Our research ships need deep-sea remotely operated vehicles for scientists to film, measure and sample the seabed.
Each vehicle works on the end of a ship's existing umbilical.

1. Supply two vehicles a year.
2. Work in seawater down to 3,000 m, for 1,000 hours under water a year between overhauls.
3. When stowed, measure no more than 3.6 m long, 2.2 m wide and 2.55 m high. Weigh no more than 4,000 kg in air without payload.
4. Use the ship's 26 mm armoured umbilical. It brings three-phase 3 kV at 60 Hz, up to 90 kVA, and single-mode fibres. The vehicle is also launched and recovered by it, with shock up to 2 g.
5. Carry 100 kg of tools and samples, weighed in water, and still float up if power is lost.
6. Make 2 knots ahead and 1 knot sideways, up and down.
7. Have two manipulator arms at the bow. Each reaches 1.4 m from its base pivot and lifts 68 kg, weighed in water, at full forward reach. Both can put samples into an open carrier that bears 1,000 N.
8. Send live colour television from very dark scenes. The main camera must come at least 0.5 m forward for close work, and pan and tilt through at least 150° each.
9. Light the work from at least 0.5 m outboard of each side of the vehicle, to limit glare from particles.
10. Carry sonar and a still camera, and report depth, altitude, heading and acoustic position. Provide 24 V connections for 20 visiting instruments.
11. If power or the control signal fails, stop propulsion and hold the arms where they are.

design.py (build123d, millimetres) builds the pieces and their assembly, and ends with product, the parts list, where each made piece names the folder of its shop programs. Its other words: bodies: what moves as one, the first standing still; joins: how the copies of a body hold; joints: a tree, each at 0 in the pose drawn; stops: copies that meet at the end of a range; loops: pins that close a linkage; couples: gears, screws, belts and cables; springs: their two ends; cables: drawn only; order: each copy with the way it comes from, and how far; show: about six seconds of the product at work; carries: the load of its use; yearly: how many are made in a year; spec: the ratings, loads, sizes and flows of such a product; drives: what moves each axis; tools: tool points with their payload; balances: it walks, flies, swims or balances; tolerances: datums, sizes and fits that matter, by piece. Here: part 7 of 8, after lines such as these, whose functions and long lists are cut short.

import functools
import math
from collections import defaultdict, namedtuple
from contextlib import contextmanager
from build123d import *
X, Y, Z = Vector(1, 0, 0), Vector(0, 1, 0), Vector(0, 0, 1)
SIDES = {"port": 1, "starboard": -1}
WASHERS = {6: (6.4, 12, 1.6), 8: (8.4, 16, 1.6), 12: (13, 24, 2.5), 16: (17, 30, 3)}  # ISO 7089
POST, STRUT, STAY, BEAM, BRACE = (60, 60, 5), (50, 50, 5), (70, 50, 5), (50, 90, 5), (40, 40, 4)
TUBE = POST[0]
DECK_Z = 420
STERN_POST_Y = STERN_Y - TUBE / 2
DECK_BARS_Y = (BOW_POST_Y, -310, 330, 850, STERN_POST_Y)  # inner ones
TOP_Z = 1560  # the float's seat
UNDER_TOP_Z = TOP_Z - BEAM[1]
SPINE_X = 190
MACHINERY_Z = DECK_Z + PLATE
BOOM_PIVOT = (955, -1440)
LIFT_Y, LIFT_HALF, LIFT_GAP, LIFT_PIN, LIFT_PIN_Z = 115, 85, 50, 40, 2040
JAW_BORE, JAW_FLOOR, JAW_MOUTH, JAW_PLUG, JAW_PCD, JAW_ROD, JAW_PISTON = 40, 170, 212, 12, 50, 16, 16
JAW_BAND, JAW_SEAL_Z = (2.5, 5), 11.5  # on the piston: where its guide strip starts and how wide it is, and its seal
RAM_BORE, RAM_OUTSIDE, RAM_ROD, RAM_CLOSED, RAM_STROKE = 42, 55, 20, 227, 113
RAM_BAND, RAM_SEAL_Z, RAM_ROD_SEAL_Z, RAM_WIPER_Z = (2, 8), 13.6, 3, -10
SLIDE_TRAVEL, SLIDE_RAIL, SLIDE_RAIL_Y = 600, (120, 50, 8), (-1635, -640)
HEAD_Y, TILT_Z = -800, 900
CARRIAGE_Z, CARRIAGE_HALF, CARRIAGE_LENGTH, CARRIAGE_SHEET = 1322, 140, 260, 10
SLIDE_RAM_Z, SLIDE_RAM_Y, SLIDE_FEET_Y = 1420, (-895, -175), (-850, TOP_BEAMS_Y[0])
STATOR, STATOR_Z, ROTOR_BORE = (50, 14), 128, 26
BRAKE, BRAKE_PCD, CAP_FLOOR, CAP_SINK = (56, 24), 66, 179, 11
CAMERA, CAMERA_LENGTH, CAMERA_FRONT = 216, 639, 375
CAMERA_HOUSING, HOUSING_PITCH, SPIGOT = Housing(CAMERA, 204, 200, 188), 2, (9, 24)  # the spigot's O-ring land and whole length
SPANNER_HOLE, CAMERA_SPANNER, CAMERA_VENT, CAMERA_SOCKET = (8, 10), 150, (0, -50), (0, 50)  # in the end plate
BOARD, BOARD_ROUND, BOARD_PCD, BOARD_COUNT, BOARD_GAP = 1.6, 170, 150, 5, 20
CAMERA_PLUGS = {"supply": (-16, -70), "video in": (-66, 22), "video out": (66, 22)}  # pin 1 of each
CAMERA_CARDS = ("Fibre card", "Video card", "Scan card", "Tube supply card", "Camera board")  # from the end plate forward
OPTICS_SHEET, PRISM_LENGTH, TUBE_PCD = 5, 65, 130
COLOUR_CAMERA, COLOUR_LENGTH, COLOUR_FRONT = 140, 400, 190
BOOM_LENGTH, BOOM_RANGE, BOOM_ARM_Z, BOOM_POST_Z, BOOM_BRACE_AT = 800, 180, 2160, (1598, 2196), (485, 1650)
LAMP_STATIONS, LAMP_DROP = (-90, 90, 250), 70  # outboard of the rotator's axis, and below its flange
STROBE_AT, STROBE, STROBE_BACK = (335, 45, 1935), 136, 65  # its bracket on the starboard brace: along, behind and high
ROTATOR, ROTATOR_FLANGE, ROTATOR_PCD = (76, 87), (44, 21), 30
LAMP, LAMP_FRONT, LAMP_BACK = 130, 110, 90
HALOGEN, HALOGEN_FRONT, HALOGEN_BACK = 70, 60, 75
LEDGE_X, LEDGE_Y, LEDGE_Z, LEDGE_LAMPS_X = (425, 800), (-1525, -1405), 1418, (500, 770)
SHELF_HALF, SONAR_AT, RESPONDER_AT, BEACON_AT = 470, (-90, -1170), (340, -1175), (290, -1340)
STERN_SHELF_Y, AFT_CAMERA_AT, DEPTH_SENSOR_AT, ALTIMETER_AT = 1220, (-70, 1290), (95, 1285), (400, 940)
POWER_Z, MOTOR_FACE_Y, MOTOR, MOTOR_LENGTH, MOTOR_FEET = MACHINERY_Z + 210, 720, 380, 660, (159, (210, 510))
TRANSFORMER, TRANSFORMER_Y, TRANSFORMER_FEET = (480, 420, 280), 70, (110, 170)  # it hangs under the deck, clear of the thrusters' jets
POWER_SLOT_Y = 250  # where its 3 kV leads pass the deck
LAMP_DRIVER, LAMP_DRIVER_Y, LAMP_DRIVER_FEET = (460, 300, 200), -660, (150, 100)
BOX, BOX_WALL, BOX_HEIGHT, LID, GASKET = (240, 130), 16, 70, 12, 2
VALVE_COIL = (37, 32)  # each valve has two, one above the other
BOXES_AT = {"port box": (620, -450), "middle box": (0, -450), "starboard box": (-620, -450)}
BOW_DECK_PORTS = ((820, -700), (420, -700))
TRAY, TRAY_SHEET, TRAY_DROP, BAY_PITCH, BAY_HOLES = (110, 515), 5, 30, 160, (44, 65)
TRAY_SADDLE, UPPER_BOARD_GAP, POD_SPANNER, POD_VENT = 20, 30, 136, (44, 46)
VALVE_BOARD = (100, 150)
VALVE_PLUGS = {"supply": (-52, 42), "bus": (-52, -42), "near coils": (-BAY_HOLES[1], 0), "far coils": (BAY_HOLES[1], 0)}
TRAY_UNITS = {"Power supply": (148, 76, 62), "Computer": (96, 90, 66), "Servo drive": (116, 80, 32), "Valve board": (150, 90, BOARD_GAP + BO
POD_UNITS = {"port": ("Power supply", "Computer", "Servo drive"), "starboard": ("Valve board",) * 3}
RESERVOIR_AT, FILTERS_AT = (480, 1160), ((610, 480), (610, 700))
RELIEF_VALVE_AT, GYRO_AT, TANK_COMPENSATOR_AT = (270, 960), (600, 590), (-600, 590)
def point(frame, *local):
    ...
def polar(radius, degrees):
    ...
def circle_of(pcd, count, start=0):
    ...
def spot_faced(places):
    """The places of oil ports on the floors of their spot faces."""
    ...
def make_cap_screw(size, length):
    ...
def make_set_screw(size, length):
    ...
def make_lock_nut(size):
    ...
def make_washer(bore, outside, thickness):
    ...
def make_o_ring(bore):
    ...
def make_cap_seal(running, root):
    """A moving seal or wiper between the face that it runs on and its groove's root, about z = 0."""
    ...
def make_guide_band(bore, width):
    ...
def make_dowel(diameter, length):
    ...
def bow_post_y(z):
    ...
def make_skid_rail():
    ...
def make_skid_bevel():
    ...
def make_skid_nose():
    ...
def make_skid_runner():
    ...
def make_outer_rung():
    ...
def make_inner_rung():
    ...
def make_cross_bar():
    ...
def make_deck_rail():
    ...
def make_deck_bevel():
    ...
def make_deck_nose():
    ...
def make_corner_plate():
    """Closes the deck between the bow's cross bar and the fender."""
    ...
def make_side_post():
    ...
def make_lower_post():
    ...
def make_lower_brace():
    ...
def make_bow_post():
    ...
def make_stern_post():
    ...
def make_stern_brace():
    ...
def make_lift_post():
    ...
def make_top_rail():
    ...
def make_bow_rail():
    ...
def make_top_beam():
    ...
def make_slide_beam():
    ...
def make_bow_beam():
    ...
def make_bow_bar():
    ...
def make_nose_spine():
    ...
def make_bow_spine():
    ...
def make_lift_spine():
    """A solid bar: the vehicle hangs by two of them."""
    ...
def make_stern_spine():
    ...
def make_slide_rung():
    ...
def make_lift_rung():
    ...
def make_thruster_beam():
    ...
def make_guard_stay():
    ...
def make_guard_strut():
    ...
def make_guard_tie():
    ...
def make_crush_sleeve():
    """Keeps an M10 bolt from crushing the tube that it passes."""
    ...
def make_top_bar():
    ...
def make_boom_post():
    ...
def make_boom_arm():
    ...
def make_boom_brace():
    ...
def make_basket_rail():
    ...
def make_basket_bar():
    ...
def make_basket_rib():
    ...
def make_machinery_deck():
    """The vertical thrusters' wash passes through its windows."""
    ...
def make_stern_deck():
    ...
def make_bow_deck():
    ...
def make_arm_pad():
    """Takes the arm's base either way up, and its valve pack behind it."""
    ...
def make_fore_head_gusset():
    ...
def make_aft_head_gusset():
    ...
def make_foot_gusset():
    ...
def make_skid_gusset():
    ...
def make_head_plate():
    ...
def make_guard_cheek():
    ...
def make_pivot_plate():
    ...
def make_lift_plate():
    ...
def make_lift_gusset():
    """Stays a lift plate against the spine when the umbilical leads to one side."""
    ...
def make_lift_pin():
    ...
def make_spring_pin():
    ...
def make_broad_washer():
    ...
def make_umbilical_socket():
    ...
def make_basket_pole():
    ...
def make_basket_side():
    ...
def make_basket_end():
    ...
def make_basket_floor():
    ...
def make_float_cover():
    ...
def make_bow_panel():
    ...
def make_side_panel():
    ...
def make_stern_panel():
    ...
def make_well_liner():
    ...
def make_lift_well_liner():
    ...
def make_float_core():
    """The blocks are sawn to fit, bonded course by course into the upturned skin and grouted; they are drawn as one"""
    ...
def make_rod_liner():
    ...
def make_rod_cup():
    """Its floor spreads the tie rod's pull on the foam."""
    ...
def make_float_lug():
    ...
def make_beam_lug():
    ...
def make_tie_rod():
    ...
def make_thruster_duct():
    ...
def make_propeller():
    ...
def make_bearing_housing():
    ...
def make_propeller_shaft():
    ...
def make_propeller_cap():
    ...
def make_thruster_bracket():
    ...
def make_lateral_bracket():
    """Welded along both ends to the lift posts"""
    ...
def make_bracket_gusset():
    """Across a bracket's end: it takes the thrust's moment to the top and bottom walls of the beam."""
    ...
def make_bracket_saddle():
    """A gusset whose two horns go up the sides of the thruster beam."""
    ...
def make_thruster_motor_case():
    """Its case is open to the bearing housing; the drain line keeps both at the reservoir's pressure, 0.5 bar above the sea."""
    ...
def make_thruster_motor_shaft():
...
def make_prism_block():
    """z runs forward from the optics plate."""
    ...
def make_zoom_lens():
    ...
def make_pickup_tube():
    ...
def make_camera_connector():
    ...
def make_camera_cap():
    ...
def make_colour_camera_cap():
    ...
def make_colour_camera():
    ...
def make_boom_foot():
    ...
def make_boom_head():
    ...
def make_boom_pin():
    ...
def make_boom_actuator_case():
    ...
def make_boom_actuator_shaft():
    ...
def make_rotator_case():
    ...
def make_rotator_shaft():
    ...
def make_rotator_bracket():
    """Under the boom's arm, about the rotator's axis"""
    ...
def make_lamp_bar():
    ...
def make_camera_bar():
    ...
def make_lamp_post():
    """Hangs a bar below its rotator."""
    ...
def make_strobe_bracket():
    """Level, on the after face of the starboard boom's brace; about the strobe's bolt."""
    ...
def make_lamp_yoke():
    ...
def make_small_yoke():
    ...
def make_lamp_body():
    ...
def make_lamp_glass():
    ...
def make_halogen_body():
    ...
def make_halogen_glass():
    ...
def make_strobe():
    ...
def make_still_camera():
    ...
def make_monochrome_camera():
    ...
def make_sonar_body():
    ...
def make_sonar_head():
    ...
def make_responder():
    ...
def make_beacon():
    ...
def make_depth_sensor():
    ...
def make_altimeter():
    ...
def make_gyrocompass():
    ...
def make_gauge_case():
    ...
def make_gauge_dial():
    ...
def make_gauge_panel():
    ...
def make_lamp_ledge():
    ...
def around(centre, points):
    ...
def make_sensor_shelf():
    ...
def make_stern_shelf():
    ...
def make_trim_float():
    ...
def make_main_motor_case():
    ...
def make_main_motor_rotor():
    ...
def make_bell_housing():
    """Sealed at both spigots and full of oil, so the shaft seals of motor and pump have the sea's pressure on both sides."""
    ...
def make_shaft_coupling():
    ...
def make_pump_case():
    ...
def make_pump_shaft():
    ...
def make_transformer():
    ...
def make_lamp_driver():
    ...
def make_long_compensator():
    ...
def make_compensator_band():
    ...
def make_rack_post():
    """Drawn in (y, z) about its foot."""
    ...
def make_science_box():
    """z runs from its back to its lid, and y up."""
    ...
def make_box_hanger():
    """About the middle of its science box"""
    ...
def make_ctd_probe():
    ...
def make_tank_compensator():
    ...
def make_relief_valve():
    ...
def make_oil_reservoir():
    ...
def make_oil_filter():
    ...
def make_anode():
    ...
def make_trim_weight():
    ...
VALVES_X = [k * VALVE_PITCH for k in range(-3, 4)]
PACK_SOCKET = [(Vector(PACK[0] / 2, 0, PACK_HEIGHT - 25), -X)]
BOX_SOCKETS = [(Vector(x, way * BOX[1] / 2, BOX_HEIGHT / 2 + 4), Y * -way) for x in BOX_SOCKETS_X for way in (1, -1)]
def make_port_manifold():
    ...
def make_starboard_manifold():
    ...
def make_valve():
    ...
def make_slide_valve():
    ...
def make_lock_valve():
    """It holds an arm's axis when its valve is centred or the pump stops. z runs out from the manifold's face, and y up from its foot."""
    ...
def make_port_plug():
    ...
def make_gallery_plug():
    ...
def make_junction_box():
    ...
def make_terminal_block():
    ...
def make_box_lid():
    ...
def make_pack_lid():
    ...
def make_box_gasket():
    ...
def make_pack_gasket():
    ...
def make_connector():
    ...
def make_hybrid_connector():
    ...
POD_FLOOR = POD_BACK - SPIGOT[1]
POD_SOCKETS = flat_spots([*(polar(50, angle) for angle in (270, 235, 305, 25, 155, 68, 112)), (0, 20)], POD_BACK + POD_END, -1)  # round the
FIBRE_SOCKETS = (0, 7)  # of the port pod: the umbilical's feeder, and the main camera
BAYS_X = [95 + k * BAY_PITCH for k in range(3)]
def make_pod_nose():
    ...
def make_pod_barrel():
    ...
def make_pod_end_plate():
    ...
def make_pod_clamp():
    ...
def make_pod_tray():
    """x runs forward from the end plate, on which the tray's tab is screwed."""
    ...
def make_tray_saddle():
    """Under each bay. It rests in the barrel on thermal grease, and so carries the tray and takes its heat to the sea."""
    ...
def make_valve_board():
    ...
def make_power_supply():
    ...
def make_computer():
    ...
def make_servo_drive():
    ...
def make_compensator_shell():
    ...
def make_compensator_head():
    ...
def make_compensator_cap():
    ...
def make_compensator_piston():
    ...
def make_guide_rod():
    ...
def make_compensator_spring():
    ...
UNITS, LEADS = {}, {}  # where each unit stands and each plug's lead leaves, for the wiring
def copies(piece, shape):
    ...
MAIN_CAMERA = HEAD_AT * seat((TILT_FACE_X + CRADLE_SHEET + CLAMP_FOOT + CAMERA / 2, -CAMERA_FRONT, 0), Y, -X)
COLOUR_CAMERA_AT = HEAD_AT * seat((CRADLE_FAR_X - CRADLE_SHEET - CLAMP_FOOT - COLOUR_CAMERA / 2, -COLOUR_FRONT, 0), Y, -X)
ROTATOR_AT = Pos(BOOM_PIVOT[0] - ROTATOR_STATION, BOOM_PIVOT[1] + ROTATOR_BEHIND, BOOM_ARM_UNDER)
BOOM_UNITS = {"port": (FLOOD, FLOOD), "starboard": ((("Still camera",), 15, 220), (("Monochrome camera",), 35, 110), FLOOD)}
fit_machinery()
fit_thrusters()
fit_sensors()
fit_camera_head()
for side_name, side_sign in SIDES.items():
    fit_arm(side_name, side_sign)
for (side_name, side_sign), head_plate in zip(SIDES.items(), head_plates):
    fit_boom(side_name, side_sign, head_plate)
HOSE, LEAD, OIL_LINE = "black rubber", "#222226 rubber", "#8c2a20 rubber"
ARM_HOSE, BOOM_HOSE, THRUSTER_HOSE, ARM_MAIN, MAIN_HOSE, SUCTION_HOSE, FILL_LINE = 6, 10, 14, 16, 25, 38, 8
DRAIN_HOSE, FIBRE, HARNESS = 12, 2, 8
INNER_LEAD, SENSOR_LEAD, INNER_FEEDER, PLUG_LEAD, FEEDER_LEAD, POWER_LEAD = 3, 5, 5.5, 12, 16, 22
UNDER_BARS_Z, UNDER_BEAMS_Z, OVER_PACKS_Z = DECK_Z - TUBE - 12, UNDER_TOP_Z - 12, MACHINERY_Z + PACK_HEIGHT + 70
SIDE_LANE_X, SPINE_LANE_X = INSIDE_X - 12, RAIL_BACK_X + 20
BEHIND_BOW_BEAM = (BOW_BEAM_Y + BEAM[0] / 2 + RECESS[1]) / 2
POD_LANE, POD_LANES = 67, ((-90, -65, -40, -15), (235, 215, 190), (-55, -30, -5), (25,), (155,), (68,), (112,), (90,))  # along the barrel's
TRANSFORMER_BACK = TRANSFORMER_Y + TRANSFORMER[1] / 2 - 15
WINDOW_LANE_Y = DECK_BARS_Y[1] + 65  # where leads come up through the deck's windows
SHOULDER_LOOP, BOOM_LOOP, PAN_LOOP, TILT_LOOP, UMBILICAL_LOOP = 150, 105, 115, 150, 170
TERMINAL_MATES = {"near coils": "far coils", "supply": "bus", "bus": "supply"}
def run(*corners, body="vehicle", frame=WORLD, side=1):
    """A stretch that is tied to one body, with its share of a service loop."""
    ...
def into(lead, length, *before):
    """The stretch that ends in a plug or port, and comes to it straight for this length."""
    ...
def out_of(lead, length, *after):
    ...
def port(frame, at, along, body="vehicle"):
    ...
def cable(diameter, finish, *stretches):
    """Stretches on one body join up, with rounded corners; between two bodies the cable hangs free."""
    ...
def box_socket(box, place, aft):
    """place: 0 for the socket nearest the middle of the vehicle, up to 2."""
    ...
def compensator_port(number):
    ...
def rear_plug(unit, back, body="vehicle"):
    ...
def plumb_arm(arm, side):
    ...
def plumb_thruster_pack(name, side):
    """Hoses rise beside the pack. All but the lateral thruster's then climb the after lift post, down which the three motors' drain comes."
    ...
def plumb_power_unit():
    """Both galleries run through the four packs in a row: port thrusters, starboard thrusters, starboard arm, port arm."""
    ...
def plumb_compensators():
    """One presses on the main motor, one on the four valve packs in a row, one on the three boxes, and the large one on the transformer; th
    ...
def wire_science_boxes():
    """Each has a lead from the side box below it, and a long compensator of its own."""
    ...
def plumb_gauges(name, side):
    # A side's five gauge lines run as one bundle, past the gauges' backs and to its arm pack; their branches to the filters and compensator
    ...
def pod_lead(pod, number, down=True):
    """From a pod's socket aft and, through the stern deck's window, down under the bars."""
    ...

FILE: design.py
def under(pod, number, *corners):
    """On from a pod's lead under the deck. A corner without a y keeps the lead's own."""
    body, start = pod_lead(pod, number)
    return body, start + [Vector(x, start[-1].Y if y is None else y, start[-1].Z) for x, y in corners]


def wire_pods():
    y, over = LIFT_Y - 62, POWER_Z + MOTOR / 2 + 70
    loop = (0, y - UMBILICAL_LOOP, TOP_Z + 280), (0, y - UMBILICAL_LOOP, TOP_Z + 160), (0, y, TOP_Z + 50)
    cable(POWER_LEAD, LEAD, run((0, y, LIFT_PIN_Z + 85), (0, y, LIFT_PIN_Z + 55), body="umbilical socket"), run(*loop, (0, y, UNDER_TOP_Z - 40), (0, POWER_SLOT_Y, UNDER_TOP_Z - 40), (0, POWER_SLOT_Y, DECK_Z)))
    cable(POWER_LEAD, LEAD, run((-30, POWER_SLOT_Y, DECK_Z), (-30, POWER_SLOT_Y, over), (0, 1000, over), (0, 1000, POWER_Z + MOTOR / 2 - 12)))
    cable(FEEDER_LEAD, LEAD, run((0, 2 * TRANSFORMER_Y - TRANSFORMER_BACK, DECK_Z - 100), (0, LAMP_DRIVER_Y + LAMP_DRIVER[1] / 2 - 15, DECK_Z - 100)))

    def upward(corner, z):
        return run((corner.X, corner.Y, z))

    def back(stretch):
        return stretch[0], stretch[1][::-1]

    z = MACHINERY_Z + 60
    cable(FEEDER_LEAD, LEAD, under("port", 0, (260, None), (260, 760), (140, 560), (140, TRANSFORMER_BACK)))
    cable(PLUG_LEAD, LEAD, pod_lead("port", 1), back(pod_lead("starboard", 1)))
    lane = WINDOW_LANE_Y
    for number, box, corners in ((2, "port box", [(890, 1050), (890, -100), (810, lane + 20)]), (4, "starboard box", [(-890, None), (-890, -100), (-810, lane + 20)]), (3, "middle box", [(870, 1050), (870, lane), (285, lane)])):
        stretch, lead = under("port", number, *corners), box_socket(box, 2, aft=True)
        cable(PLUG_LEAD, LEAD, stretch, upward(stretch[1][-1], z + 10), into(lead, 70))
    for number, lead, last in ((5, rear_plug("aft camera", 110), [(SPINE_LANE_X, 1120, UNDER_BEAMS_Z)]), (6, ("vehicle", point(UNITS["Depth sensor"], 0, 0, 215), -Z), [(SPINE_LANE_X, STERN_POST_Y + 14, 1190)])):
        y = STERN_POST_Y + 14 * (number - 5)
        cable(PLUG_LEAD, LEAD, pod_lead("port", number, down=False), run((SIDE_LANE_X, y, 660), (SIDE_LANE_X, y, UNDER_BEAMS_Z), (SPINE_LANE_X, y, UNDER_BEAMS_Z)), into(lead, 60, *last))
    for number, name, side in ((2, "starboard", -1), (3, "port", 1)):
        _, at, _ = lead = LEADS[f"{name} arm pack"]
        cable(PLUG_LEAD, LEAD, under("starboard", number, *[(side * 850, None)] * (side > 0), (side * 850, 1000), (side * 850, 0), (at.X, at.Y + 80)), into(lead, 80))
    z = LEADS["port thruster pack"][1].Z
    cable(PLUG_LEAD, LEAD, under("starboard", 0, (650, None), (760, 1280)), run((760, 1280, z), (680, 1200, z), (680, 960, z)), into(LEADS["port thruster pack"], 65))
    cable(PLUG_LEAD, LEAD, under("starboard", 4, (GYRO_AT[0] + 30, None), (GYRO_AT[0] + 30, GYRO_AT[1] + 55)))
    cable(PLUG_LEAD, LEAD, pod_lead("starboard", 7, down=False), run((-680, 1250, z + 40), (-680, 960, z + 30)), into(LEADS["starboard thruster pack"], 65))
    cable(PLUG_LEAD, LEAD, under("starboard", 5, (ALTIMETER_AT[0], None), (ALTIMETER_AT[0], ALTIMETER_AT[1] + 40)))
    cable(PLUG_LEAD, LEAD, under("starboard", 6, (650, None), (755, 1240)), run((755, 1240, z + 60), (700, RESERVOIR_AT[1], z + 60), (RESERVOIR_AT[0] + 138, RESERVOIR_AT[1], z + 60)))

def wire_bow(name, side):
    """From the lamp driver and from a side box up the bow post, and forward under the bow rail. A box's spare sockets are kept for a dive's own tools."""
    z, boom, (port_x, port_y) = UNDER_BEAMS_Z - 20, f"{name} boom", BOW_DECK_PORTS[1]

    def post(lane):
        return [(SIDE_LANE_X, bow_post_y(h) + 13 * lane - 26, h) for h in (DECK_Z + 90, z)]

    def from_box(place, aft, lane):
        _, at, _ = lead = box_socket(f"{name} box", place, aft)
        return out_of(lead, 70 if aft else 200 - 70 * place), run(*[(800, at.Y + 70, at.Z)] * aft, *post(lane), side=side)

    def at_driver(k):
        y = port_y + 14 * k - 21
        return [(LAMP_DRIVER[0] / 2 - 15, y, DECK_Z - 100), (port_x, y, DECK_Z - 100), (port_x, y, DECK_Z + 90)]

    def from_driver(k, lane):
        return run(*at_driver(k), *post(lane), side=side),

    def along_boom(k, end):
        x, y, arm_z = BOOM_PIVOT[0] - 50 - 14 * k, BOOM_PIVOT[1] + STRUT[0] / 2 + 7, BOOM_ARM_Z - 14 + 14 * k
        loop_x, loop_z = x - 90 - BOOM_LOOP - 8 * k, TOP_Z + 60 - 14 * k
        return (run((x - 90, -1355, z), (x - 90, -1355, loop_z), (loop_x, -1355, loop_z), (loop_x, -1355, loop_z + 50), side=side),
                run((x, y, BOOM_ARM_Z - 150), (x, y, arm_z), (ROTATOR_AT.position.X + 110, y, arm_z), *end(arm_z), body=boom, side=side))

    x, y, _ = ROTATOR_AT.position
    sources = (from_driver(0, 0), from_driver(1, 1)) if side > 0 else (from_box(2, False, 1), from_box(1, True, 5), from_driver(0, 0))
    for k, (source, lane, (_, _, back)) in enumerate(zip(sources, (0, 1, 3), BOOM_UNITS[name])):
        loop = along_boom(lane, lambda arm_z: [(x + 60, y + 60, arm_z), (x + LAMP_STATIONS[k] / 2, y + 90, arm_z - 40 - 14 * k)])
        cable(PLUG_LEAD, LEAD, *source, *loop, into(rear_plug(f"{boom} unit {k + 1}", back, f"{name} lamps"), 50))
    if side < 0:  # the still camera feeds and fires its strobe
        cable(SENSOR_LEAD, LEAD, out_of(rear_plug(f"{boom} unit 1", 220, f"{name} lamps"), 30), into(rear_plug("strobe", STROBE_BACK, boom), 20, point(UNITS["strobe"], 110, 0, -30), point(UNITS["strobe"], 70, 0, -STROBE_BACK - 20)))
    cable(PLUG_LEAD, LEAD, *from_box(0, False, 2), *along_boom(2, lambda arm_z: [(x + 75, y, arm_z), (x + ROTATOR[0] / 2, y, arm_z)]))
    cable(PLUG_LEAD, LEAD, *from_driver(2, 3), run((800, -1280, z), (LEDGE_LAMPS_X[0], -1280, z), side=side), into(rear_plug(f"{name} bow lamp", LAMP_BACK), 70))
    if side < 0:
        cable(PLUG_LEAD, LEAD, *from_driver(3, 4), run((780, -1200, z), side=side), into(rear_plug("halogen lamp", HALOGEN_BACK), 70))
    else:
        x, y = RESPONDER_AT
        cable(PLUG_LEAD, LEAD, *from_box(1, True, 4), run((880, BEHIND_BOW_BEAM, z), (x, BEHIND_BOW_BEAM, z), (x, BEHIND_BOW_BEAM, TOP_Z + 60), (x, y + 60, TOP_Z + 60)))
        cable(PLUG_LEAD, LEAD, run(*at_driver(3)), into(box_socket("port box", 2, False), 60))


def wire_camera_head():
    """From the middle box up the forward lift posts and along the rails. Each lead hangs in a loop from the middle of the slide's travel."""
    loop_y = HEAD_Y + 40 - PAN_LOOP

    def from_box(place, aft, side, lane):
        _, at, _ = lead = box_socket("middle box", place, aft)
        way = [(135 + 14 * lane, at.Y - 55, at.Z), (135 + 14 * lane, -400, at.Z + 60)] if not aft else [(110, at.Y + 40, at.Z + 70 + 14 * lane), (135, DECK_BARS_Y[1] - TUBE + 10, at.Z + 100 + 14 * lane)]
        return out_of(lead, 40 if aft else 55), run(*way, side=side)

    def climb(side, lane, end):
        x, y, z = SPINE_X - 14 + 14 * lane, DECK_BARS_Y[1] - TUBE / 2 - 8, UNDER_BEAMS_Z - 14 * lane
        return run((x, y, DECK_Z + 190), (x, y, z), (SPINE_LANE_X, y - 120, z), (SPINE_LANE_X, end, z), side=side)

    def to_carriage(side, lane):
        y = HEAD_Y + CARRIAGE_LENGTH / 2 - SLIDE_TRAVEL / 2 + 14 * lane
        return climb(side, lane, y), run((SPINE_LANE_X, y, CARRIAGE_Z), side=side)

    def down_the_pan_module(side, lane):
        x, y = 75 + 14 * lane, HEAD_Y + CARRIAGE_LENGTH / 2
        return run((x + 45, y, CARRIAGE_Z - 90), (x + 45, y, CARRIAGE_Z - 25), (x, HEAD_Y + 40, CARRIAGE_Z - 40), (x, loop_y, CARRIAGE_Z - 40), (x, loop_y, CARRIAGE_Z - 110), body="carriage", side=side)

    def past_the_column(side):
        return run((70, loop_y, HANGER_Z + 90), (70, loop_y, HANGER_Z + 35), (70, HEAD_Y + 40, HANGER_Z + 35), (70 + TILT_LOOP, HEAD_Y + 60, HANGER_Z + 35), body="pan head", side=side)

    _, at, out = LEADS["pan"]
    cable(PLUG_LEAD, OIL_LINE, *from_box(0, True, -1, 0), *to_carriage(-1, 0), into(LEADS["pan"], 55, at + out * 55 - Z * 70))
    cable(PLUG_LEAD, OIL_LINE, *from_box(1, True, -1, 1), *to_carriage(-1, 1), down_the_pan_module(-1, 1), into(LEADS["tilt"], 50))
    lead = "cradle", point(COLOUR_CAMERA_AT, 0, 0, COLOUR_LENGTH), Y
    cable(PLUG_LEAD, OIL_LINE, *from_box(0, False, -1, 2), *to_carriage(-1, 2), down_the_pan_module(-1, 0), past_the_column(-1), into(lead, 60, lead[1] + Y * 60 + Z * 110))
    x, z = SONAR_AT[0], TOP_Z + 45
    cable(PLUG_LEAD, LEAD, *from_box(1, False, 1, 1), climb(1, 1, BEHIND_BOW_BEAM), run((SPINE_LANE_X, BEHIND_BOW_BEAM, z), (x, BEHIND_BOW_BEAM, z), (x, BEHIND_BOW_BEAM, UNITS["sonar"].position.Z - 12)))
    y = DECK_BARS_Y[1] - TUBE / 2 - 8
    cable(SENSOR_LEAD, LEAD, *from_box(2, False, 1, 0), run((SPINE_X - 26, y, DECK_Z + 190), (SPINE_X - 26, y, SLIDE_RAM_Z - 50), (50, y, SLIDE_RAM_Z - 50), (0, SLIDE_RAM_Y[1] + 40, SLIDE_RAM_Z - 50), (0, SLIDE_RAM_Y[1] + 40, SLIDE_RAM_Z), (0, SLIDE_RAM_Y[1], SLIDE_RAM_Z)))

    # The main camera's hybrid lead runs unbroken from the port pod
    lead, lane = ("cradle", point(MAIN_CAMERA, 0, CAMERA_SOCKET[1] + 110, CAMERA_LENGTH + 38), Z), WINDOW_LANE_Y + 20
    cable(PLUG_LEAD, OIL_LINE, under("port", FIBRE_SOCKETS[1], (830, 1050), (830, lane), (300, lane)), run((300, lane, DECK_Z + 130), (SPINE_LANE_X + 10, y - 16, DECK_Z + 130)),
          *to_carriage(1, 0), down_the_pan_module(1, 0), past_the_column(1), into(lead, 70, lead[1] + Z * 70 + X * 55))

    # A compensator's oil goes to the pan module, and on from it to the tilt module
    (pan_out, pan_in), (tilt_in, _) = ([port(UNITS[module], *spot, body) for spot in spot_faced(MODULE_OIL_PORTS)] for module, body in (("camera pan", "carriage"), ("camera tilt", "pan head")))
    _, at, _ = lead = compensator_port(2)
    tie = [(-CARRIAGE_HALF - FILL_LINE, HEAD_Y + CARRIAGE_LENGTH / 2, CARRIAGE_Z - drop) for drop in (90, 25)]  # at the carriage's after end, beside the leads
    z = MACHINERY_Z + 90
    cable(FILL_LINE, OIL_LINE, out_of(lead, -SPINE_LANE_X - at.X), run((SPINE_LANE_X, at.Y, z), (SPINE_LANE_X, y, z), side=-1), *to_carriage(-1, 3), into(pan_in, 70, *tie))
    cable(FILL_LINE, OIL_LINE, out_of(pan_out, 50, pan_out[1] + pan_out[2] * 50 - Z * 110), run((30, HEAD_Y - 85, HANGER_Z + 40), (-60, HEAD_Y - 85, HANGER_Z - 40), body="pan head"), into(tilt_in, 30))


def inner_lead(frame, *corners, body="vehicle", diameter=INNER_LEAD):
    """Within a housing, from a connector's back to a coil, terminal, board or unit. Each lead holds all its cores."""
    cable(diameter, LEAD, run(*corners, body=body, frame=frame))


def wire_packs_and_boxes():
    (at, along), = PACK_SOCKET
    for pack in (f"{side} {kind} pack" for side in SIDES for kind in ("arm", "thruster")):
        beside = VALVE_COIL[0] / 2 + HARNESS / 2  # one harness runs along the seven valves, and drops four cores at each, for its two coils
        inner_lead(UNITS[pack], at + along * 12, at + along * 20, (at.X - 24, beside, at.Z), (VALVES_X[0], beside, at.Z), diameter=HARNESS)
    for box in BOXES_AT:
        for at, along in BOX_SOCKETS:
            inner_lead(UNITS[box], at + along * 12, at + along * 25, (at.X * 0.8, at.Y * 0.4, BOX_WALL + 15), (at.X * 0.8, math.copysign(15, at.Y), BOX_WALL + 15))


def wire_tray(pod, ends, links):
    """ends: the bay, terminal and tier at which each socket's lead ends; links: the terminal, its tier in the first bay, and the two lanes of the leads from bay to bay."""
    frame = UNITS[f"{pod} pod"]

    def on_unit(bay, terminal, tier, angle):
        (x, y), (_, width, height) = polar(POD_LANE, angle), TRAY_UNITS[POD_UNITS[pod][bay]]
        z, top = POD_FLOOR - BAYS_X[bay], TRAY_SHEET - TRAY_DROP + height + tier * (UPPER_BOARD_GAP + BOARD)
        if terminal is None:
            return (x, y, z), (max(-width / 2, min(x, width / 2)), min(y, top), z)
        along, aside = VALVE_PLUGS[terminal]
        clear_z = z - 0.8 * along  # of the posts
        return (x, y, clear_z), *[(x, top + 18, clear_z), (-aside, top + 18, clear_z)] * (y < top + 12), (-aside, top, z - along)

    for k, ((at, along), end, (*swing, angle)) in enumerate(zip(POD_SOCKETS, ends, POD_LANES)):
        def way(lane, unit):
            turning = [(*polar(POD_LANE, a), POD_FLOOR - 30 - 8 * n) for n, a in enumerate((*swing, lane))]
            corners = on_unit(*unit, lane)
            return at + along * 12, (at.X, at.Y, POD_FLOOR - 15), *[corner for corner in turning if corner[2] > corners[0][2] + 5], *corners

        fibres = pod == "port" and k in FIBRE_SOCKETS
        inner_lead(frame, *way(angle, end), diameter=INNER_FEEDER if fibres else INNER_LEAD)
        if fibres:
            inner_lead(frame, *way(angle + 5, (1, None, 0)), diameter=FIBRE)
        bay, terminal, tier = end
        if terminal:  # a pack's 14 coils take both coil terminals of its board; every other lead has cores for the supply and for the bus
            inner_lead(frame, *way(angle - 4, (bay, TERMINAL_MATES[terminal], tier)))
    for terminal, tier, *lanes in links:
        for bay, angle in enumerate(lanes):
            inner_lead(frame, *on_unit(bay, terminal, tier * (not bay), angle)[::-1], *on_unit(bay + 1, terminal, 0, angle))
        if terminal:  # and from the first bay's lower board round the edge of its upper one
            x, low, z = on_unit(0, terminal, 0, 90)[-1]
            high, edge = low + UPPER_BOARD_GAP + BOARD, math.copysign(VALVE_BOARD[0] / 2 + 4, x)
            inner_lead(frame, (x, low, z), (x, low + 12, z), (edge, low + 12, z), (edge, high + 12, z), (x, high + 12, z), (x, high, z))


def wire_modules():
    for module, body in (("camera pan", "carriage"), ("camera tilt", "pan head")):
        back, room = CAP_FLAT - 12, (BRAKE[0] / 2 + 41) / 2
        inner_lead(UNITS[module], (2, back, BRAKE_Z + 17.5), (2, room, BRAKE_Z + 17.5), (2, room, BRAKE_Z - 4), (2, 20, BRAKE_Z - 4), (2, 20, STATOR_Z + STATOR[1] + 4), body=body)
        inner_lead(UNITS[module], (-2, back, BRAKE_Z + 17.5), (-2, BRAKE[0] / 2, BRAKE_Z + 17.5), body=body)


def wire_main_camera():
    """The supply and its control cores run forward and the video aft, from card to card round their rims. Each tube has three leads."""
    cards = {name: END_PLATE_Z - BOARD_GAP - level * (BOARD_GAP + BOARD) for level, name in enumerate(CAMERA_CARDS)}
    rim, over, prism_z = (BOARD_ROUND + CAMERA_HOUSING.bore) / 4, 14, OPTICS_Z - PRISM_LENGTH

    def lead(*corners, diameter=INNER_LEAD):
        inner_lead(MAIN_CAMERA, *corners, body="cradle", diameter=diameter)

    def onto(plug, card, angle=None, pair=0):
        """A plug without a name lies near the rim."""
        (x, y), z = CAMERA_PLUGS.get(plug) or polar(rim - 15, angle), cards[card]
        down = (x, y - 5 * pair, z + over), (x, y - 5 * pair, z)
        return ((*polar(rim, angle), z + over), *down) if angle else down

    def through_plate(hole, z, angle):
        return (*hole, OPTICS_Z + OPTICS_SHEET + z), (*polar(rim, angle), OPTICS_Z + OPTICS_SHEET + z)

    for x, plug, diameter in ((-3, "supply", INNER_LEAD), (3, "video out", FIBRE)):
        lead((x, CAMERA_SOCKET[1], CAMERA_LENGTH - 20), (x, CAMERA_SOCKET[1], cards["Fibre card"] + over), *onto(plug, "Fibre card"), diameter=diameter)
    for behind, ahead in zip(CAMERA_CARDS, CAMERA_CARDS[1:]):
        lead(*onto("supply", behind, 250)[::-1], *onto("supply", ahead, 250))
    for ahead, behind, angle in (("Camera board", "Video card", 10), ("Video card", "Fibre card", 15)):
        lead(*onto("video out", ahead, angle)[::-1], *onto("video in", behind, angle))
    for pair, (hole, tube, angle) in enumerate(zip(OPTICS_HOLES, circle_of(TUBE_PCD, 3, 90), (165, 195, 205))):
        bearing_of = math.degrees(math.atan2(hole[1], hole[0]))
        signal, scan, supply = around(hole, [polar(3.2, bearing_of + turned) for turned in (0, 90, -90)])
        yoke = tuple(Vector(tube) + (Vector(hole) - Vector(tube)).normalized() * 17)[:2]
        lead((*yoke, prism_z - 8), (*signal, prism_z - 8), *through_plate(signal, 10, angle), *onto("video in", "Camera board", angle, pair))
        lead((*yoke, prism_z - 60), (*scan, prism_z - 60), *through_plate(scan, 6, bearing_of + 4), *onto(None, "Scan card", bearing_of + 4))
        lead((*tube, prism_z - 102), (*tube, prism_z - 118), (*supply, prism_z - 118), *through_plate(supply, 6, bearing_of - 4), *onto(None, "Tube supply card", bearing_of - 4))
    way = Vector(OPTICS_HOLES[0]).normalized()
    lens, beside = (tuple(way * radius)[:2] for radius in (35, math.hypot(*OPTICS_HOLES[0]) - INNER_LEAD - 0.5))
    lead((*lens, prism_z - 40), (*beside, prism_z - 40), *through_plate(beside, 14, 75), *onto(None, "Video card", 75))


plumb_power_unit()
plumb_compensators()
wire_science_boxes()
wire_pods()
wire_camera_head()
wire_packs_and_boxes()
wire_tray("port", [(bay, None, 0) for bay in (0, 1, 0, 2, 0, 1, 1, 0)], [(None, 0, 168, 140)])
wire_tray("starboard", [(2, "near coils", 0), (1, "supply", 0), (1, "near coils", 0), (0, "near coils", 0), (2, "bus", 0), (1, "bus", 0), (2, "bus", 0), (0, "near coils", 1)],
          [("supply", 0, 168, 140), ("bus", 1, 45, 55)])
wire_modules()
wire_main_camera()
for side_name, side_sign in SIDES.items():
    plumb_thruster_pack(side_name, side_sign)
    plumb_arm(side_name, side_sign)
    plumb_gauges(side_name, side_sign)
    wire_bow(side_name, side_sign)


if __name__ == "__main__":
    assembly = Compound(children=[
        *copies("Skid rail", make_skid_rail()),  # Skid rail
        *copies("Skid bevel", make_skid_bevel()),  # Skid bevel
        *copies("Skid nose", make_skid_nose()),  # Skid nose
        *copies("Skid runner", make_skid_runner()),  # Skid runner
        *copies("Outer rung", make_outer_rung()),  # Outer rung
        *copies("Inner rung", make_inner_rung()),  # Inner rung
        *copies("Cross bar", make_cross_bar()),  # Cross bar
        *copies("Deck rail", make_deck_rail()),  # Deck rail
        *copies("Deck bevel", make_deck_bevel()),  # Deck bevel
        *copies("Deck nose", make_deck_nose()),  # Deck nose
        *copies("Corner plate", make_corner_plate()),  # Corner plate
        *copies("Side post", make_side_post()),  # Side post
        *copies("Lower post", make_lower_post()),  # Lower post
        *copies("Lower brace", make_lower_brace()),  # Lower brace
        *copies("Bow post", make_bow_post()),  # Bow post
        *copies("Stern post", make_stern_post()),  # Stern post
        *copies("Stern brace", make_stern_brace()),  # Stern brace
        *copies("Lift post", make_lift_post()),  # Lift post
        *copies("Top rail", make_top_rail()),  # Top rail
        *copies("Bow rail", make_bow_rail()),  # Bow rail
        *copies("Top beam", make_top_beam()),  # Top beam
        *copies("Slide beam", make_slide_beam()),  # Slide beam
        *copies("Bow beam", make_bow_beam()),  # Bow beam
        *copies("Bow bar", make_bow_bar()),  # Bow bar
        *copies("Nose spine", make_nose_spine()),  # Nose spine
        *copies("Bow spine", make_bow_spine()),  # Bow spine
        *copies("Lift spine", make_lift_spine()),  # Lift spine
        *copies("Stern spine", make_stern_spine()),  # Stern spine
        *copies("Slide rung", make_slide_rung()),  # Slide rung
        *copies("Lift rung", make_lift_rung()),  # Lift rung
        *copies("Thruster beam", make_thruster_beam()),  # Thruster beam
        *copies("Guard stay", make_guard_stay()),  # Guard stay
        *copies("Guard strut", make_guard_strut()),  # Guard strut
        *copies("Guard tie", make_guard_tie()),  # Guard tie
        *copies("Crush sleeve", make_crush_sleeve()),  # Crush sleeve
        *copies("Top bar", make_top_bar()),  # Top bar
        *copies("Boom post", make_boom_post()),  # Boom post
        *copies("Boom arm", make_boom_arm()),  # Boom arm
        *copies("Boom brace", make_boom_brace()),  # Boom brace
        *copies("Basket rail", make_basket_rail()),  # Basket rail
        *copies("Basket bar", make_basket_bar()),  # Basket bar
        *copies("Basket rib", make_basket_rib()),  # Basket rib
        *copies("Machinery deck", make_machinery_deck()),  # Machinery deck
        *copies("Stern deck", make_stern_deck()),  # Stern deck
        *copies("Bow deck", make_bow_deck()),  # Bow deck
        *copies("Arm pad", make_arm_pad()),  # Arm pad
        *copies("Fore head gusset", make_fore_head_gusset()),  # Fore head gusset
        *copies("Aft head gusset", make_aft_head_gusset()),  # Aft head gusset
        *copies("Foot gusset", make_foot_gusset()),  # Foot gusset
        *copies("Skid gusset", make_skid_gusset()),  # Skid gusset
        *copies("Head plate", make_head_plate()),  # Head plate
        *copies("Guard cheek", make_guard_cheek()),  # Guard cheek
        *copies("Pivot plate", make_pivot_plate()),  # Pivot plate
        *copies("Lift plate", make_lift_plate()),  # Lift plate
        *copies("Lift gusset", make_lift_gusset()),  # Lift gusset
        *copies("Lift pin", make_lift_pin()),  # Lift pin
        *copies("Spring pin", make_spring_pin()),  # Spring pin
        *copies("Broad washer", make_broad_washer()),  # Broad washer
        *copies("Umbilical socket", make_umbilical_socket()),  # Umbilical socket
        *copies("Basket pole", make_basket_pole()),  # Basket pole
        *copies("Basket side", make_basket_side()),  # Basket side
        *copies("Basket end", make_basket_end()),  # Basket end
        *copies("Basket floor", make_basket_floor()),  # Basket floor
        *copies("Float cover", make_float_cover()),  # Float cover
        *copies("Bow panel", make_bow_panel()),  # Bow panel
        *copies("Side panel", make_side_panel()),  # Side panel
        *copies("Stern panel", make_stern_panel()),  # Stern panel
        *copies("Well liner", make_well_liner()),  # Well liner
        *copies("Lift well liner", make_lift_well_liner()),  # Lift well liner
        *copies("Float core", make_float_core()),  # Float core
        *copies("Rod cup", make_rod_cup()),  # Rod cup
        *copies("Rod liner", make_rod_liner()),  # Rod liner
        *copies("Float lug", make_float_lug()),  # Float lug
        *copies("Beam lug", make_beam_lug()),  # Beam lug
        *copies("Tie rod", make_tie_rod()),  # Tie rod
        *copies("Thruster duct", make_thruster_duct()),  # Thruster duct
        *copies("Propeller", make_propeller()),  # Propeller
        *copies("Bearing housing", make_bearing_housing()),  # Bearing housing
        *copies("Propeller shaft", make_propeller_shaft()),  # Propeller shaft
        *copies("Propeller cap", make_propeller_cap()),  # Propeller cap
        *copies("Thruster bracket", make_thruster_bracket()),  # Thruster bracket
        *copies("Lateral bracket", make_lateral_bracket()),  # Lateral bracket
        *copies("Bracket gusset", make_bracket_gusset()),  # Bracket gusset
        *copies("Bracket saddle", make_bracket_saddle()),  # Bracket saddle
        *copies("Thruster motor case", make_thruster_motor_case()),  # Thruster motor case
        *copies("Thruster motor shaft", make_thruster_motor_shaft()),  # Thruster motor shaft
        *copies("Propeller key", make_propeller_key()),  # Propeller key
        *copies("Shaft bearing inner ring", make_shaft_bearing_inner_ring()),  # Shaft bearing inner ring
        *copies("Shaft bearing outer ring", make_shaft_bearing_outer_ring()),  # Shaft bearing outer ring
        *copies("Shaft seal", make_shaft_seal()),  # Shaft seal
        *copies("Seal circlip", make_seal_circlip()),  # Seal circlip
        *copies("Cylinder cap", make_cylinder_cap()),  # Cylinder cap
        *copies("Cylinder barrel", make_cylinder_barrel()),  # Cylinder barrel
        *copies("Cylinder gland", make_cylinder_gland()),  # Cylinder gland
        *copies("Piston rod", make_piston_rod()),  # Piston rod
        *copies("Stroke sensor", make_stroke_sensor()),  # Stroke sensor
        *copies("Anchor spacer", make_anchor_spacer()),  # Anchor spacer
        *copies("Azimuth spacer", make_azimuth_spacer()),  # Azimuth spacer
        *copies("Wrist spacer", make_wrist_spacer()),  # Wrist spacer
        *copies("Rod eye", make_rod_eye()),  # Rod eye
        *copies("Eye bush", make_eye_bush()),  # Eye bush
        *copies("Anchor bush", make_anchor_bush()),  # Anchor bush
        *copies("Flanged bush", make_flanged_bush()),  # Flanged bush
        *copies("Azimuth pin", make_azimuth_pin()),  # Azimuth pin
        *copies("Pivot pin", make_pivot_pin()),  # Pivot pin
        *copies("Crank pin", make_crank_pin()),  # Crank pin
        *copies("Anchor pin", make_anchor_pin()),  # Anchor pin
        *copies("Anchor washer", make_anchor_washer()),  # Anchor washer
        *copies("Base anchor pin", make_base_anchor_pin()),  # Base anchor pin
        *copies("Base sole", make_base_sole()),  # Base sole
        *copies("Base lid", make_base_lid()),  # Base lid
        *copies("Base wall", make_base_wall()),  # Base wall
        *copies("Base cheek", make_base_cheek()),  # Base cheek
        *copies("Link shim", make_link_shim()),  # Link shim
        *copies("Base back", make_base_back()),  # Base back
        *copies("Azimuth link", make_azimuth_link()),  # Azimuth link
        *copies("Upper arm plate", make_upper_arm_plate()),  # Upper arm plate
        *copies("Arm standoff", make_arm_standoff()),  # Arm standoff
        *copies("Elbow lug", make_elbow_lug()),  # Elbow lug
        *copies("Forearm drum", make_forearm_drum()),  # Forearm drum
        *copies("Drum cap", make_drum_cap()),  # Drum cap
        *copies("Drum collar", make_drum_collar()),  # Drum collar
        *copies("Roll spindle", make_roll_spindle()),  # Roll spindle
        *copies("Roll actuator case", make_roll_actuator_case()),  # Roll actuator case
        *copies("Roll actuator shaft", make_roll_actuator_shaft()),  # Roll actuator shaft
        *copies("Roll bearing inner ring", make_roll_bearing_inner_ring()),  # Roll bearing inner ring
        *copies("Roll bearing outer ring", make_roll_bearing_outer_ring()),  # Roll bearing outer ring
        *copies("Roll bearing nut", make_roll_bearing_nut()),  # Roll bearing nut
        *copies("Roll seal", make_roll_seal()),  # Roll seal
        *copies("Forearm tube", make_forearm_tube()),  # Forearm tube
        *copies("Wrist yoke", make_wrist_yoke()),  # Wrist yoke
        *copies("Wrist housing", make_wrist_housing()),  # Wrist housing
        *copies("Wrist nose", make_wrist_nose()),  # Wrist nose
        *copies("Wrist motor case", make_wrist_motor_case()),  # Wrist motor case
        *copies("Wrist motor shaft", make_wrist_motor_shaft()),  # Wrist motor shaft
        *copies("Wrist bearing inner ring", make_wrist_bearing_inner_ring()),  # Wrist bearing inner ring
        *copies("Wrist bearing outer ring", make_wrist_bearing_outer_ring()),  # Wrist bearing outer ring
        *copies("Wrist seal", make_wrist_seal()),  # Wrist seal
        *copies("Jaw cylinder", make_jaw_cylinder()),  # Jaw cylinder
        *copies("Jaw piston", make_jaw_piston()),  # Jaw piston
        *copies("Jaw head", make_jaw_head()),  # Jaw head
        *copies("Crosshead", make_crosshead()),  # Crosshead
        *copies("Jaw link", make_jaw_link()),  # Jaw link
        *copies("Finger", make_finger()),  # Finger
        *copies("Knuckle", make_knuckle()),  # Knuckle
        *copies("Slide rail", make_slide_rail()),  # Slide rail
        *copies("Carriage", make_carriage()),  # Carriage
        *copies("Push plate", make_push_plate()),  # Push plate
        *copies("Slide pad", make_slide_pad()),  # Slide pad
        *copies("Pad shim", make_pad_shim()),  # Pad shim
        *copies("Slide nose", make_slide_nose()),  # Slide nose
        *copies("Slide cylinder barrel", make_slide_cylinder_barrel()),  # Slide cylinder barrel
        *copies("Slide cylinder rod", make_slide_cylinder_rod()),  # Slide cylinder rod
        *copies("Output hub", make_output_hub()),  # Output hub
        *copies("Bearing clamp", make_bearing_clamp()),  # Bearing clamp
        *copies("Gear case", make_gear_case()),  # Gear case
        *copies("Motor case", make_motor_case()),  # Motor case
        *copies("Module cap", make_module_cap()),  # Module cap
        *copies("Rotor shaft", make_rotor_shaft()),  # Rotor shaft
        *copies("Circular spline", make_circular_spline()),  # Circular spline
        *copies("Flexspline", make_flexspline()),  # Flexspline
        *copies("Wave generator", make_wave_generator()),  # Wave generator
        *copies("Stator", make_stator()),  # Stator
        *copies("Rotor", make_rotor()),  # Rotor
        *copies("Brake body", make_brake_body()),  # Brake body
        *copies("Brake disc", make_brake_disc()),  # Brake disc
        *copies("Hub bearing inner ring", make_hub_bearing_inner_ring()),  # Hub bearing inner ring
        *copies("Hub bearing outer ring", make_hub_bearing_outer_ring()),  # Hub bearing outer ring
        *copies("Rotor bearing inner ring", make_rotor_bearing_inner_ring()),  # Rotor bearing inner ring
        *copies("Rotor bearing outer ring", make_rotor_bearing_outer_ring()),  # Rotor bearing outer ring
        *copies("Hub seal", make_hub_seal()),  # Hub seal
        *copies("Pan column", make_pan_column()),  # Pan column
        *copies("Tilt hanger", make_tilt_hanger()),  # Tilt hanger
        *copies("Camera cradle", make_camera_cradle()),  # Camera cradle
        *copies("Camera clamp", make_camera_clamp()),  # Camera clamp
        *copies("Colour camera clamp", make_colour_camera_clamp()),  # Colour camera clamp
        *copies("Window seat", make_window_seat()),  # Window seat
        *copies("Camera window", make_camera_window()),  # Camera window
        *copies("Window ring", make_window_ring()),  # Window ring
        *copies("Camera barrel", make_camera_barrel()),  # Camera barrel
        *copies("Camera end plate", make_camera_end_plate()),  # Camera end plate
        *copies("Optics plate", make_optics_plate()),  # Optics plate
        *copies("Grommet", make_grommet()),  # Grommet
        *copies("Camera board", make_camera_board()),  # Camera board
        *copies("Tube supply card", make_tube_supply_card()),  # Tube supply card
        *copies("Scan card", make_scan_card()),  # Scan card
        *copies("Video card", make_video_card()),  # Video card
        *copies("Fibre card", make_fibre_card()),  # Fibre card
        *copies("Board post", make_board_post()),  # Board post
        *copies("Long board post", make_long_board_post()),  # Long board post
        *copies("Prism block", make_prism_block()),  # Prism block
        *copies("Zoom lens", make_zoom_lens()),  # Zoom lens
        *copies("Pickup tube", make_pickup_tube()),  # Pickup tube
        *copies("Camera connector", make_camera_connector()),  # Camera connector
        *copies("Camera cap", make_camera_cap()),  # Camera cap
        *copies("Colour camera cap", make_colour_camera_cap()),  # Colour camera cap
        *copies("Colour camera", make_colour_camera()),  # Colour camera
        *copies("Boom foot", make_boom_foot()),  # Boom foot
        *copies("Boom head", make_boom_head()),  # Boom head
        *copies("Boom pin", make_boom_pin()),  # Boom pin
        *copies("Boom actuator case", make_boom_actuator_case()),  # Boom actuator case
        *copies("Boom actuator shaft", make_boom_actuator_shaft()),  # Boom actuator shaft
        *copies("Rotator case", make_rotator_case()),  # Rotator case
        *copies("Rotator shaft", make_rotator_shaft()),  # Rotator shaft
        *copies("Rotator bracket", make_rotator_bracket()),  # Rotator bracket
        *copies("Lamp bar", make_lamp_bar()),  # Lamp bar
        *copies("Lamp yoke", make_lamp_yoke()),  # Lamp yoke
        *copies("Lamp body", make_lamp_body()),  # Lamp body

        *copies("Lamp glass", make_lamp_glass()),  # Lamp glass
        *copies("Halogen body", make_halogen_body()),  # Halogen body
        *copies("Halogen glass", make_halogen_glass()),  # Halogen glass
        *copies("Still camera", make_still_camera()),  # Still camera
        *copies("Monochrome camera", make_monochrome_camera()),  # Monochrome camera
        *copies("Strobe", make_strobe()),  # Strobe
        *copies("Strobe bracket", make_strobe_bracket()),  # Strobe bracket
        *copies("Camera bar", make_camera_bar()),  # Camera bar
        *copies("Lamp post", make_lamp_post()),  # Lamp post
        *copies("Small yoke", make_small_yoke()),  # Small yoke
        *copies("Sonar body", make_sonar_body()),  # Sonar body
        *copies("Sonar head", make_sonar_head()),  # Sonar head
        *copies("Responder", make_responder()),  # Responder
        *copies("Beacon", make_beacon()),  # Beacon
        *copies("Depth sensor", make_depth_sensor()),  # Depth sensor
        *copies("Altimeter", make_altimeter()),  # Altimeter
        *copies("Gyrocompass", make_gyrocompass()),  # Gyrocompass
        *copies("Gauge case", make_gauge_case()),  # Gauge case
        *copies("Gauge dial", make_gauge_dial()),  # Gauge dial
        *copies("Gauge panel", make_gauge_panel()),  # Gauge panel
        *copies("Lamp ledge", make_lamp_ledge()),  # Lamp ledge
        *copies("Sensor shelf", make_sensor_shelf()),  # Sensor shelf
        *copies("Stern shelf", make_stern_shelf()),  # Stern shelf
        *copies("Trim float", make_trim_float()),  # Trim float
        *copies("Main motor case", make_main_motor_case()),  # Main motor case
        *copies("Main motor rotor", make_main_motor_rotor()),  # Main motor rotor
        *copies("Bell housing", make_bell_housing()),  # Bell housing
        *copies("Shaft coupling", make_shaft_coupling()),  # Shaft coupling
        *copies("Pump case", make_pump_case()),  # Pump case
        *copies("Pump shaft", make_pump_shaft()),  # Pump shaft
        *copies("Transformer", make_transformer()),  # Transformer
        *copies("Lamp driver", make_lamp_driver()),  # Lamp driver
        *copies("Tank compensator", make_tank_compensator()),  # Tank compensator
        *copies("Long compensator", make_long_compensator()),  # Long compensator
        *copies("Compensator band", make_compensator_band()),  # Compensator band
        *copies("Rack post", make_rack_post()),  # Rack post
        *copies("Science box", make_science_box()),  # Science box
        *copies("Box hanger", make_box_hanger()),  # Box hanger
        *copies("CTD probe", make_ctd_probe()),  # CTD probe
        *copies("Relief valve", make_relief_valve()),  # Relief valve
        *copies("Oil reservoir", make_oil_reservoir()),  # Oil reservoir
        *copies("Oil filter", make_oil_filter()),  # Oil filter
        *copies("Anode", make_anode()),  # Anode
        *copies("Trim weight", make_trim_weight()),  # Trim weight
        *copies("Port manifold", make_port_manifold()),  # Port manifold
        *copies("Starboard manifold", make_starboard_manifold()),  # Starboard manifold
        *copies("Lock valve", make_lock_valve()),  # Lock valve
        *copies("Pack lid", make_pack_lid()),  # Pack lid
        *copies("Pack gasket", make_pack_gasket()),  # Pack gasket
        *copies("Valve", make_valve()),  # Valve
        *copies("Slide valve", make_slide_valve()),  # Slide valve
        *copies("Port plug", make_port_plug()),  # Port plug
        *copies("Gallery plug", make_gallery_plug()),  # Gallery plug
        *copies("Junction box", make_junction_box()),  # Junction box
        *copies("Terminal block", make_terminal_block()),  # Terminal block
        *copies("Box lid", make_box_lid()),  # Box lid
        *copies("Box gasket", make_box_gasket()),  # Box gasket
        *copies("Connector", make_connector()),  # Connector
        *copies("Hybrid connector", make_hybrid_connector()),  # Hybrid connector
        *copies("Pod nose", make_pod_nose()),  # Pod nose
        *copies("Pod barrel", make_pod_barrel()),  # Pod barrel
        *copies("Pod end plate", make_pod_end_plate()),  # Pod end plate
        *copies("Pod clamp", make_pod_clamp()),  # Pod clamp
        *copies("Pod tray", make_pod_tray()),  # Pod tray
        *copies("Tray saddle", make_tray_saddle()),  # Tray saddle
        *copies("Valve board", make_valve_board()),  # Valve board
        *copies("Power supply", make_power_supply()),  # Power supply
        *copies("Computer", make_computer()),  # Computer
        *copies("Servo drive", make_servo_drive()),  # Servo drive
        *copies("Compensator shell", make_compensator_shell()),  # Compensator shell
        *copies("Compensator head", make_compensator_head()),  # Compensator head
        *copies("Compensator cap", make_compensator_cap()),  # Compensator cap
        *copies("Compensator piston", make_compensator_piston()),  # Compensator piston
        *copies("Guide rod", make_guide_rod()),  # Guide rod
        *copies("Compensator spring", make_compensator_spring()),  # Compensator spring
        *copies("O-ring 196", make_o_ring(196)),  # O-ring 196
        *copies("Screw M12x40", make_cap_screw(12, 40)),  # Screw M12x40
        *copies("O-ring 121", make_o_ring(121)),  # O-ring 121
        *copies("Screw M12x35", make_cap_screw(12, 35)),  # Screw M12x35
        *copies("Screw M10x25", make_cap_screw(10, 25)),  # Screw M10x25
        *copies("Washer M6", make_washer(*WASHERS[6])),  # Washer M6
        *copies("Screw M6x25", make_cap_screw(6, 25)),  # Screw M6x25
        *copies("Screw M4x12", make_cap_screw(4, 12)),  # Screw M4x12
        *copies("Screw M10x20", make_cap_screw(10, 20)),  # Screw M10x20
        *copies("O-ring 124", make_o_ring(124)),  # O-ring 124
        *copies("O-ring 116", make_o_ring(116)),  # O-ring 116
        *copies("Screw M6x22", make_cap_screw(6, 22)),  # Screw M6x22
        *copies("O-ring 154", make_o_ring(154)),  # O-ring 154
        *copies("Screw M6x16", make_cap_screw(6, 16)),  # Screw M6x16
        *copies("Screw M4x8", make_cap_screw(4, 8)),  # Screw M4x8
        *copies("Screw M6x30", make_cap_screw(6, 30)),  # Screw M6x30
        *copies("Screw M10x55", make_cap_screw(10, 55)),  # Screw M10x55
        *copies("Lock nut M10", make_lock_nut(10)),  # Lock nut M10
        *copies("Screw M10x70", make_cap_screw(10, 70)),  # Screw M10x70
        *copies("O-ring 48", make_o_ring(48)),  # O-ring 48
        *copies("Washer M16", make_washer(*WASHERS[16])),  # Washer M16
        *copies("Lock nut M16", make_lock_nut(16)),  # Lock nut M16
        *copies("Screw M8x16", make_cap_screw(8, 16)),  # Screw M8x16
        *copies("Screw M10x30", make_cap_screw(10, 30)),  # Screw M10x30
        *copies("Screw M10x180", make_cap_screw(10, 180)),  # Screw M10x180
        *copies("Screw M10x140", make_cap_screw(10, 140)),  # Screw M10x140
        *copies("Screw M8x30", make_cap_screw(8, 30)),  # Screw M8x30
        *copies("Dowel 5x16", make_dowel(5, 16)),  # Dowel 5x16
        *copies("Screw M5x20", make_cap_screw(5, 20)),  # Screw M5x20
        *copies("Screw M4x20", make_cap_screw(4, 20)),  # Screw M4x20
        *copies("O-ring 92", make_o_ring(92)),  # O-ring 92
        *copies("Set screw M3x4", make_set_screw(3, 4)),  # Set screw M3x4
        *copies("Screw M4x10", make_cap_screw(4, 10)),  # Screw M4x10
        *copies("Screw M5x90", make_cap_screw(5, 90)),  # Screw M5x90
        *copies("Screw M8x18", make_cap_screw(8, 18)),  # Screw M8x18
        *copies("Screw M6x10", make_cap_screw(6, 10)),  # Screw M6x10
        *copies("Screw M8x100", make_cap_screw(8, 100)),  # Screw M8x100
        *copies("Screw M8x20", make_cap_screw(8, 20)),  # Screw M8x20
        *copies("Screw M6x20", make_cap_screw(6, 20)),  # Screw M6x20
        *copies("O-ring 197", make_o_ring(197)),  # O-ring 197
        *copies("O-ring 200", make_o_ring(200)),  # O-ring 200
        *copies("Screw M5x12", make_cap_screw(5, 12)),  # Screw M5x12
        *copies("Washer M8", make_washer(*WASHERS[8])),  # Washer M8
        *copies("Screw M8x90", make_cap_screw(8, 90)),  # Screw M8x90
        *copies("Lock nut M8", make_lock_nut(8)),  # Lock nut M8
        *copies("Piston seal 42", make_cap_seal(42, 38)),  # Piston seal 42
        *copies("Guide band 42", make_guide_band(RAM_BORE, RAM_BAND[1])),  # Guide band 42
        *copies("Rod seal 20", make_cap_seal(20, 24)),  # Rod seal 20
        *copies("Wiper 20", make_cap_seal(20, 24)),  # Wiper 20
        *copies("O-ring 43", make_o_ring(43)),  # O-ring 43
        *copies("Set screw M6x10", make_set_screw(6, 10)),  # Set screw M6x10
        *copies("Set screw M6x20", make_set_screw(6, 20)),  # Set screw M6x20
        *copies("Set screw M6x30", make_set_screw(6, 30)),  # Set screw M6x30
        *copies("Washer M12", make_washer(*WASHERS[12])),  # Washer M12
        *copies("Screw M12x30", make_cap_screw(12, 30)),  # Screw M12x30
        *copies("Screw M6x50", make_cap_screw(6, 50)),  # Screw M6x50
        *copies("Screw M6x90", make_cap_screw(6, 90)),  # Screw M6x90
        *copies("Screw M6x35", make_cap_screw(6, 35)),  # Screw M6x35
        *copies("O-ring 100", make_o_ring(100)),  # O-ring 100
        *copies("Screw M8x40", make_cap_screw(8, 40)),  # Screw M8x40
        *copies("O-ring 80", make_o_ring(80)),  # O-ring 80
        *copies("Rotary seal 18", make_cap_seal(18, 14)),  # Rotary seal 18
        *copies("Rotary seal 12", make_cap_seal(12, 8)),  # Rotary seal 12
        *copies("O-ring 74", make_o_ring(74)),  # O-ring 74
        *copies("Piston seal 40", make_cap_seal(40, 36)),  # Piston seal 40
        *copies("Guide band 40", make_guide_band(JAW_BORE, JAW_BAND[1])),  # Guide band 40
        *copies("Piston seal 12", make_cap_seal(12, 8)),  # Piston seal 12
        *copies("O-ring 36", make_o_ring(36)),  # O-ring 36
        *copies("Rod seal 16", make_cap_seal(16, 20)),  # Rod seal 16
        *copies("Wiper 16", make_cap_seal(16, 20)),  # Wiper 16
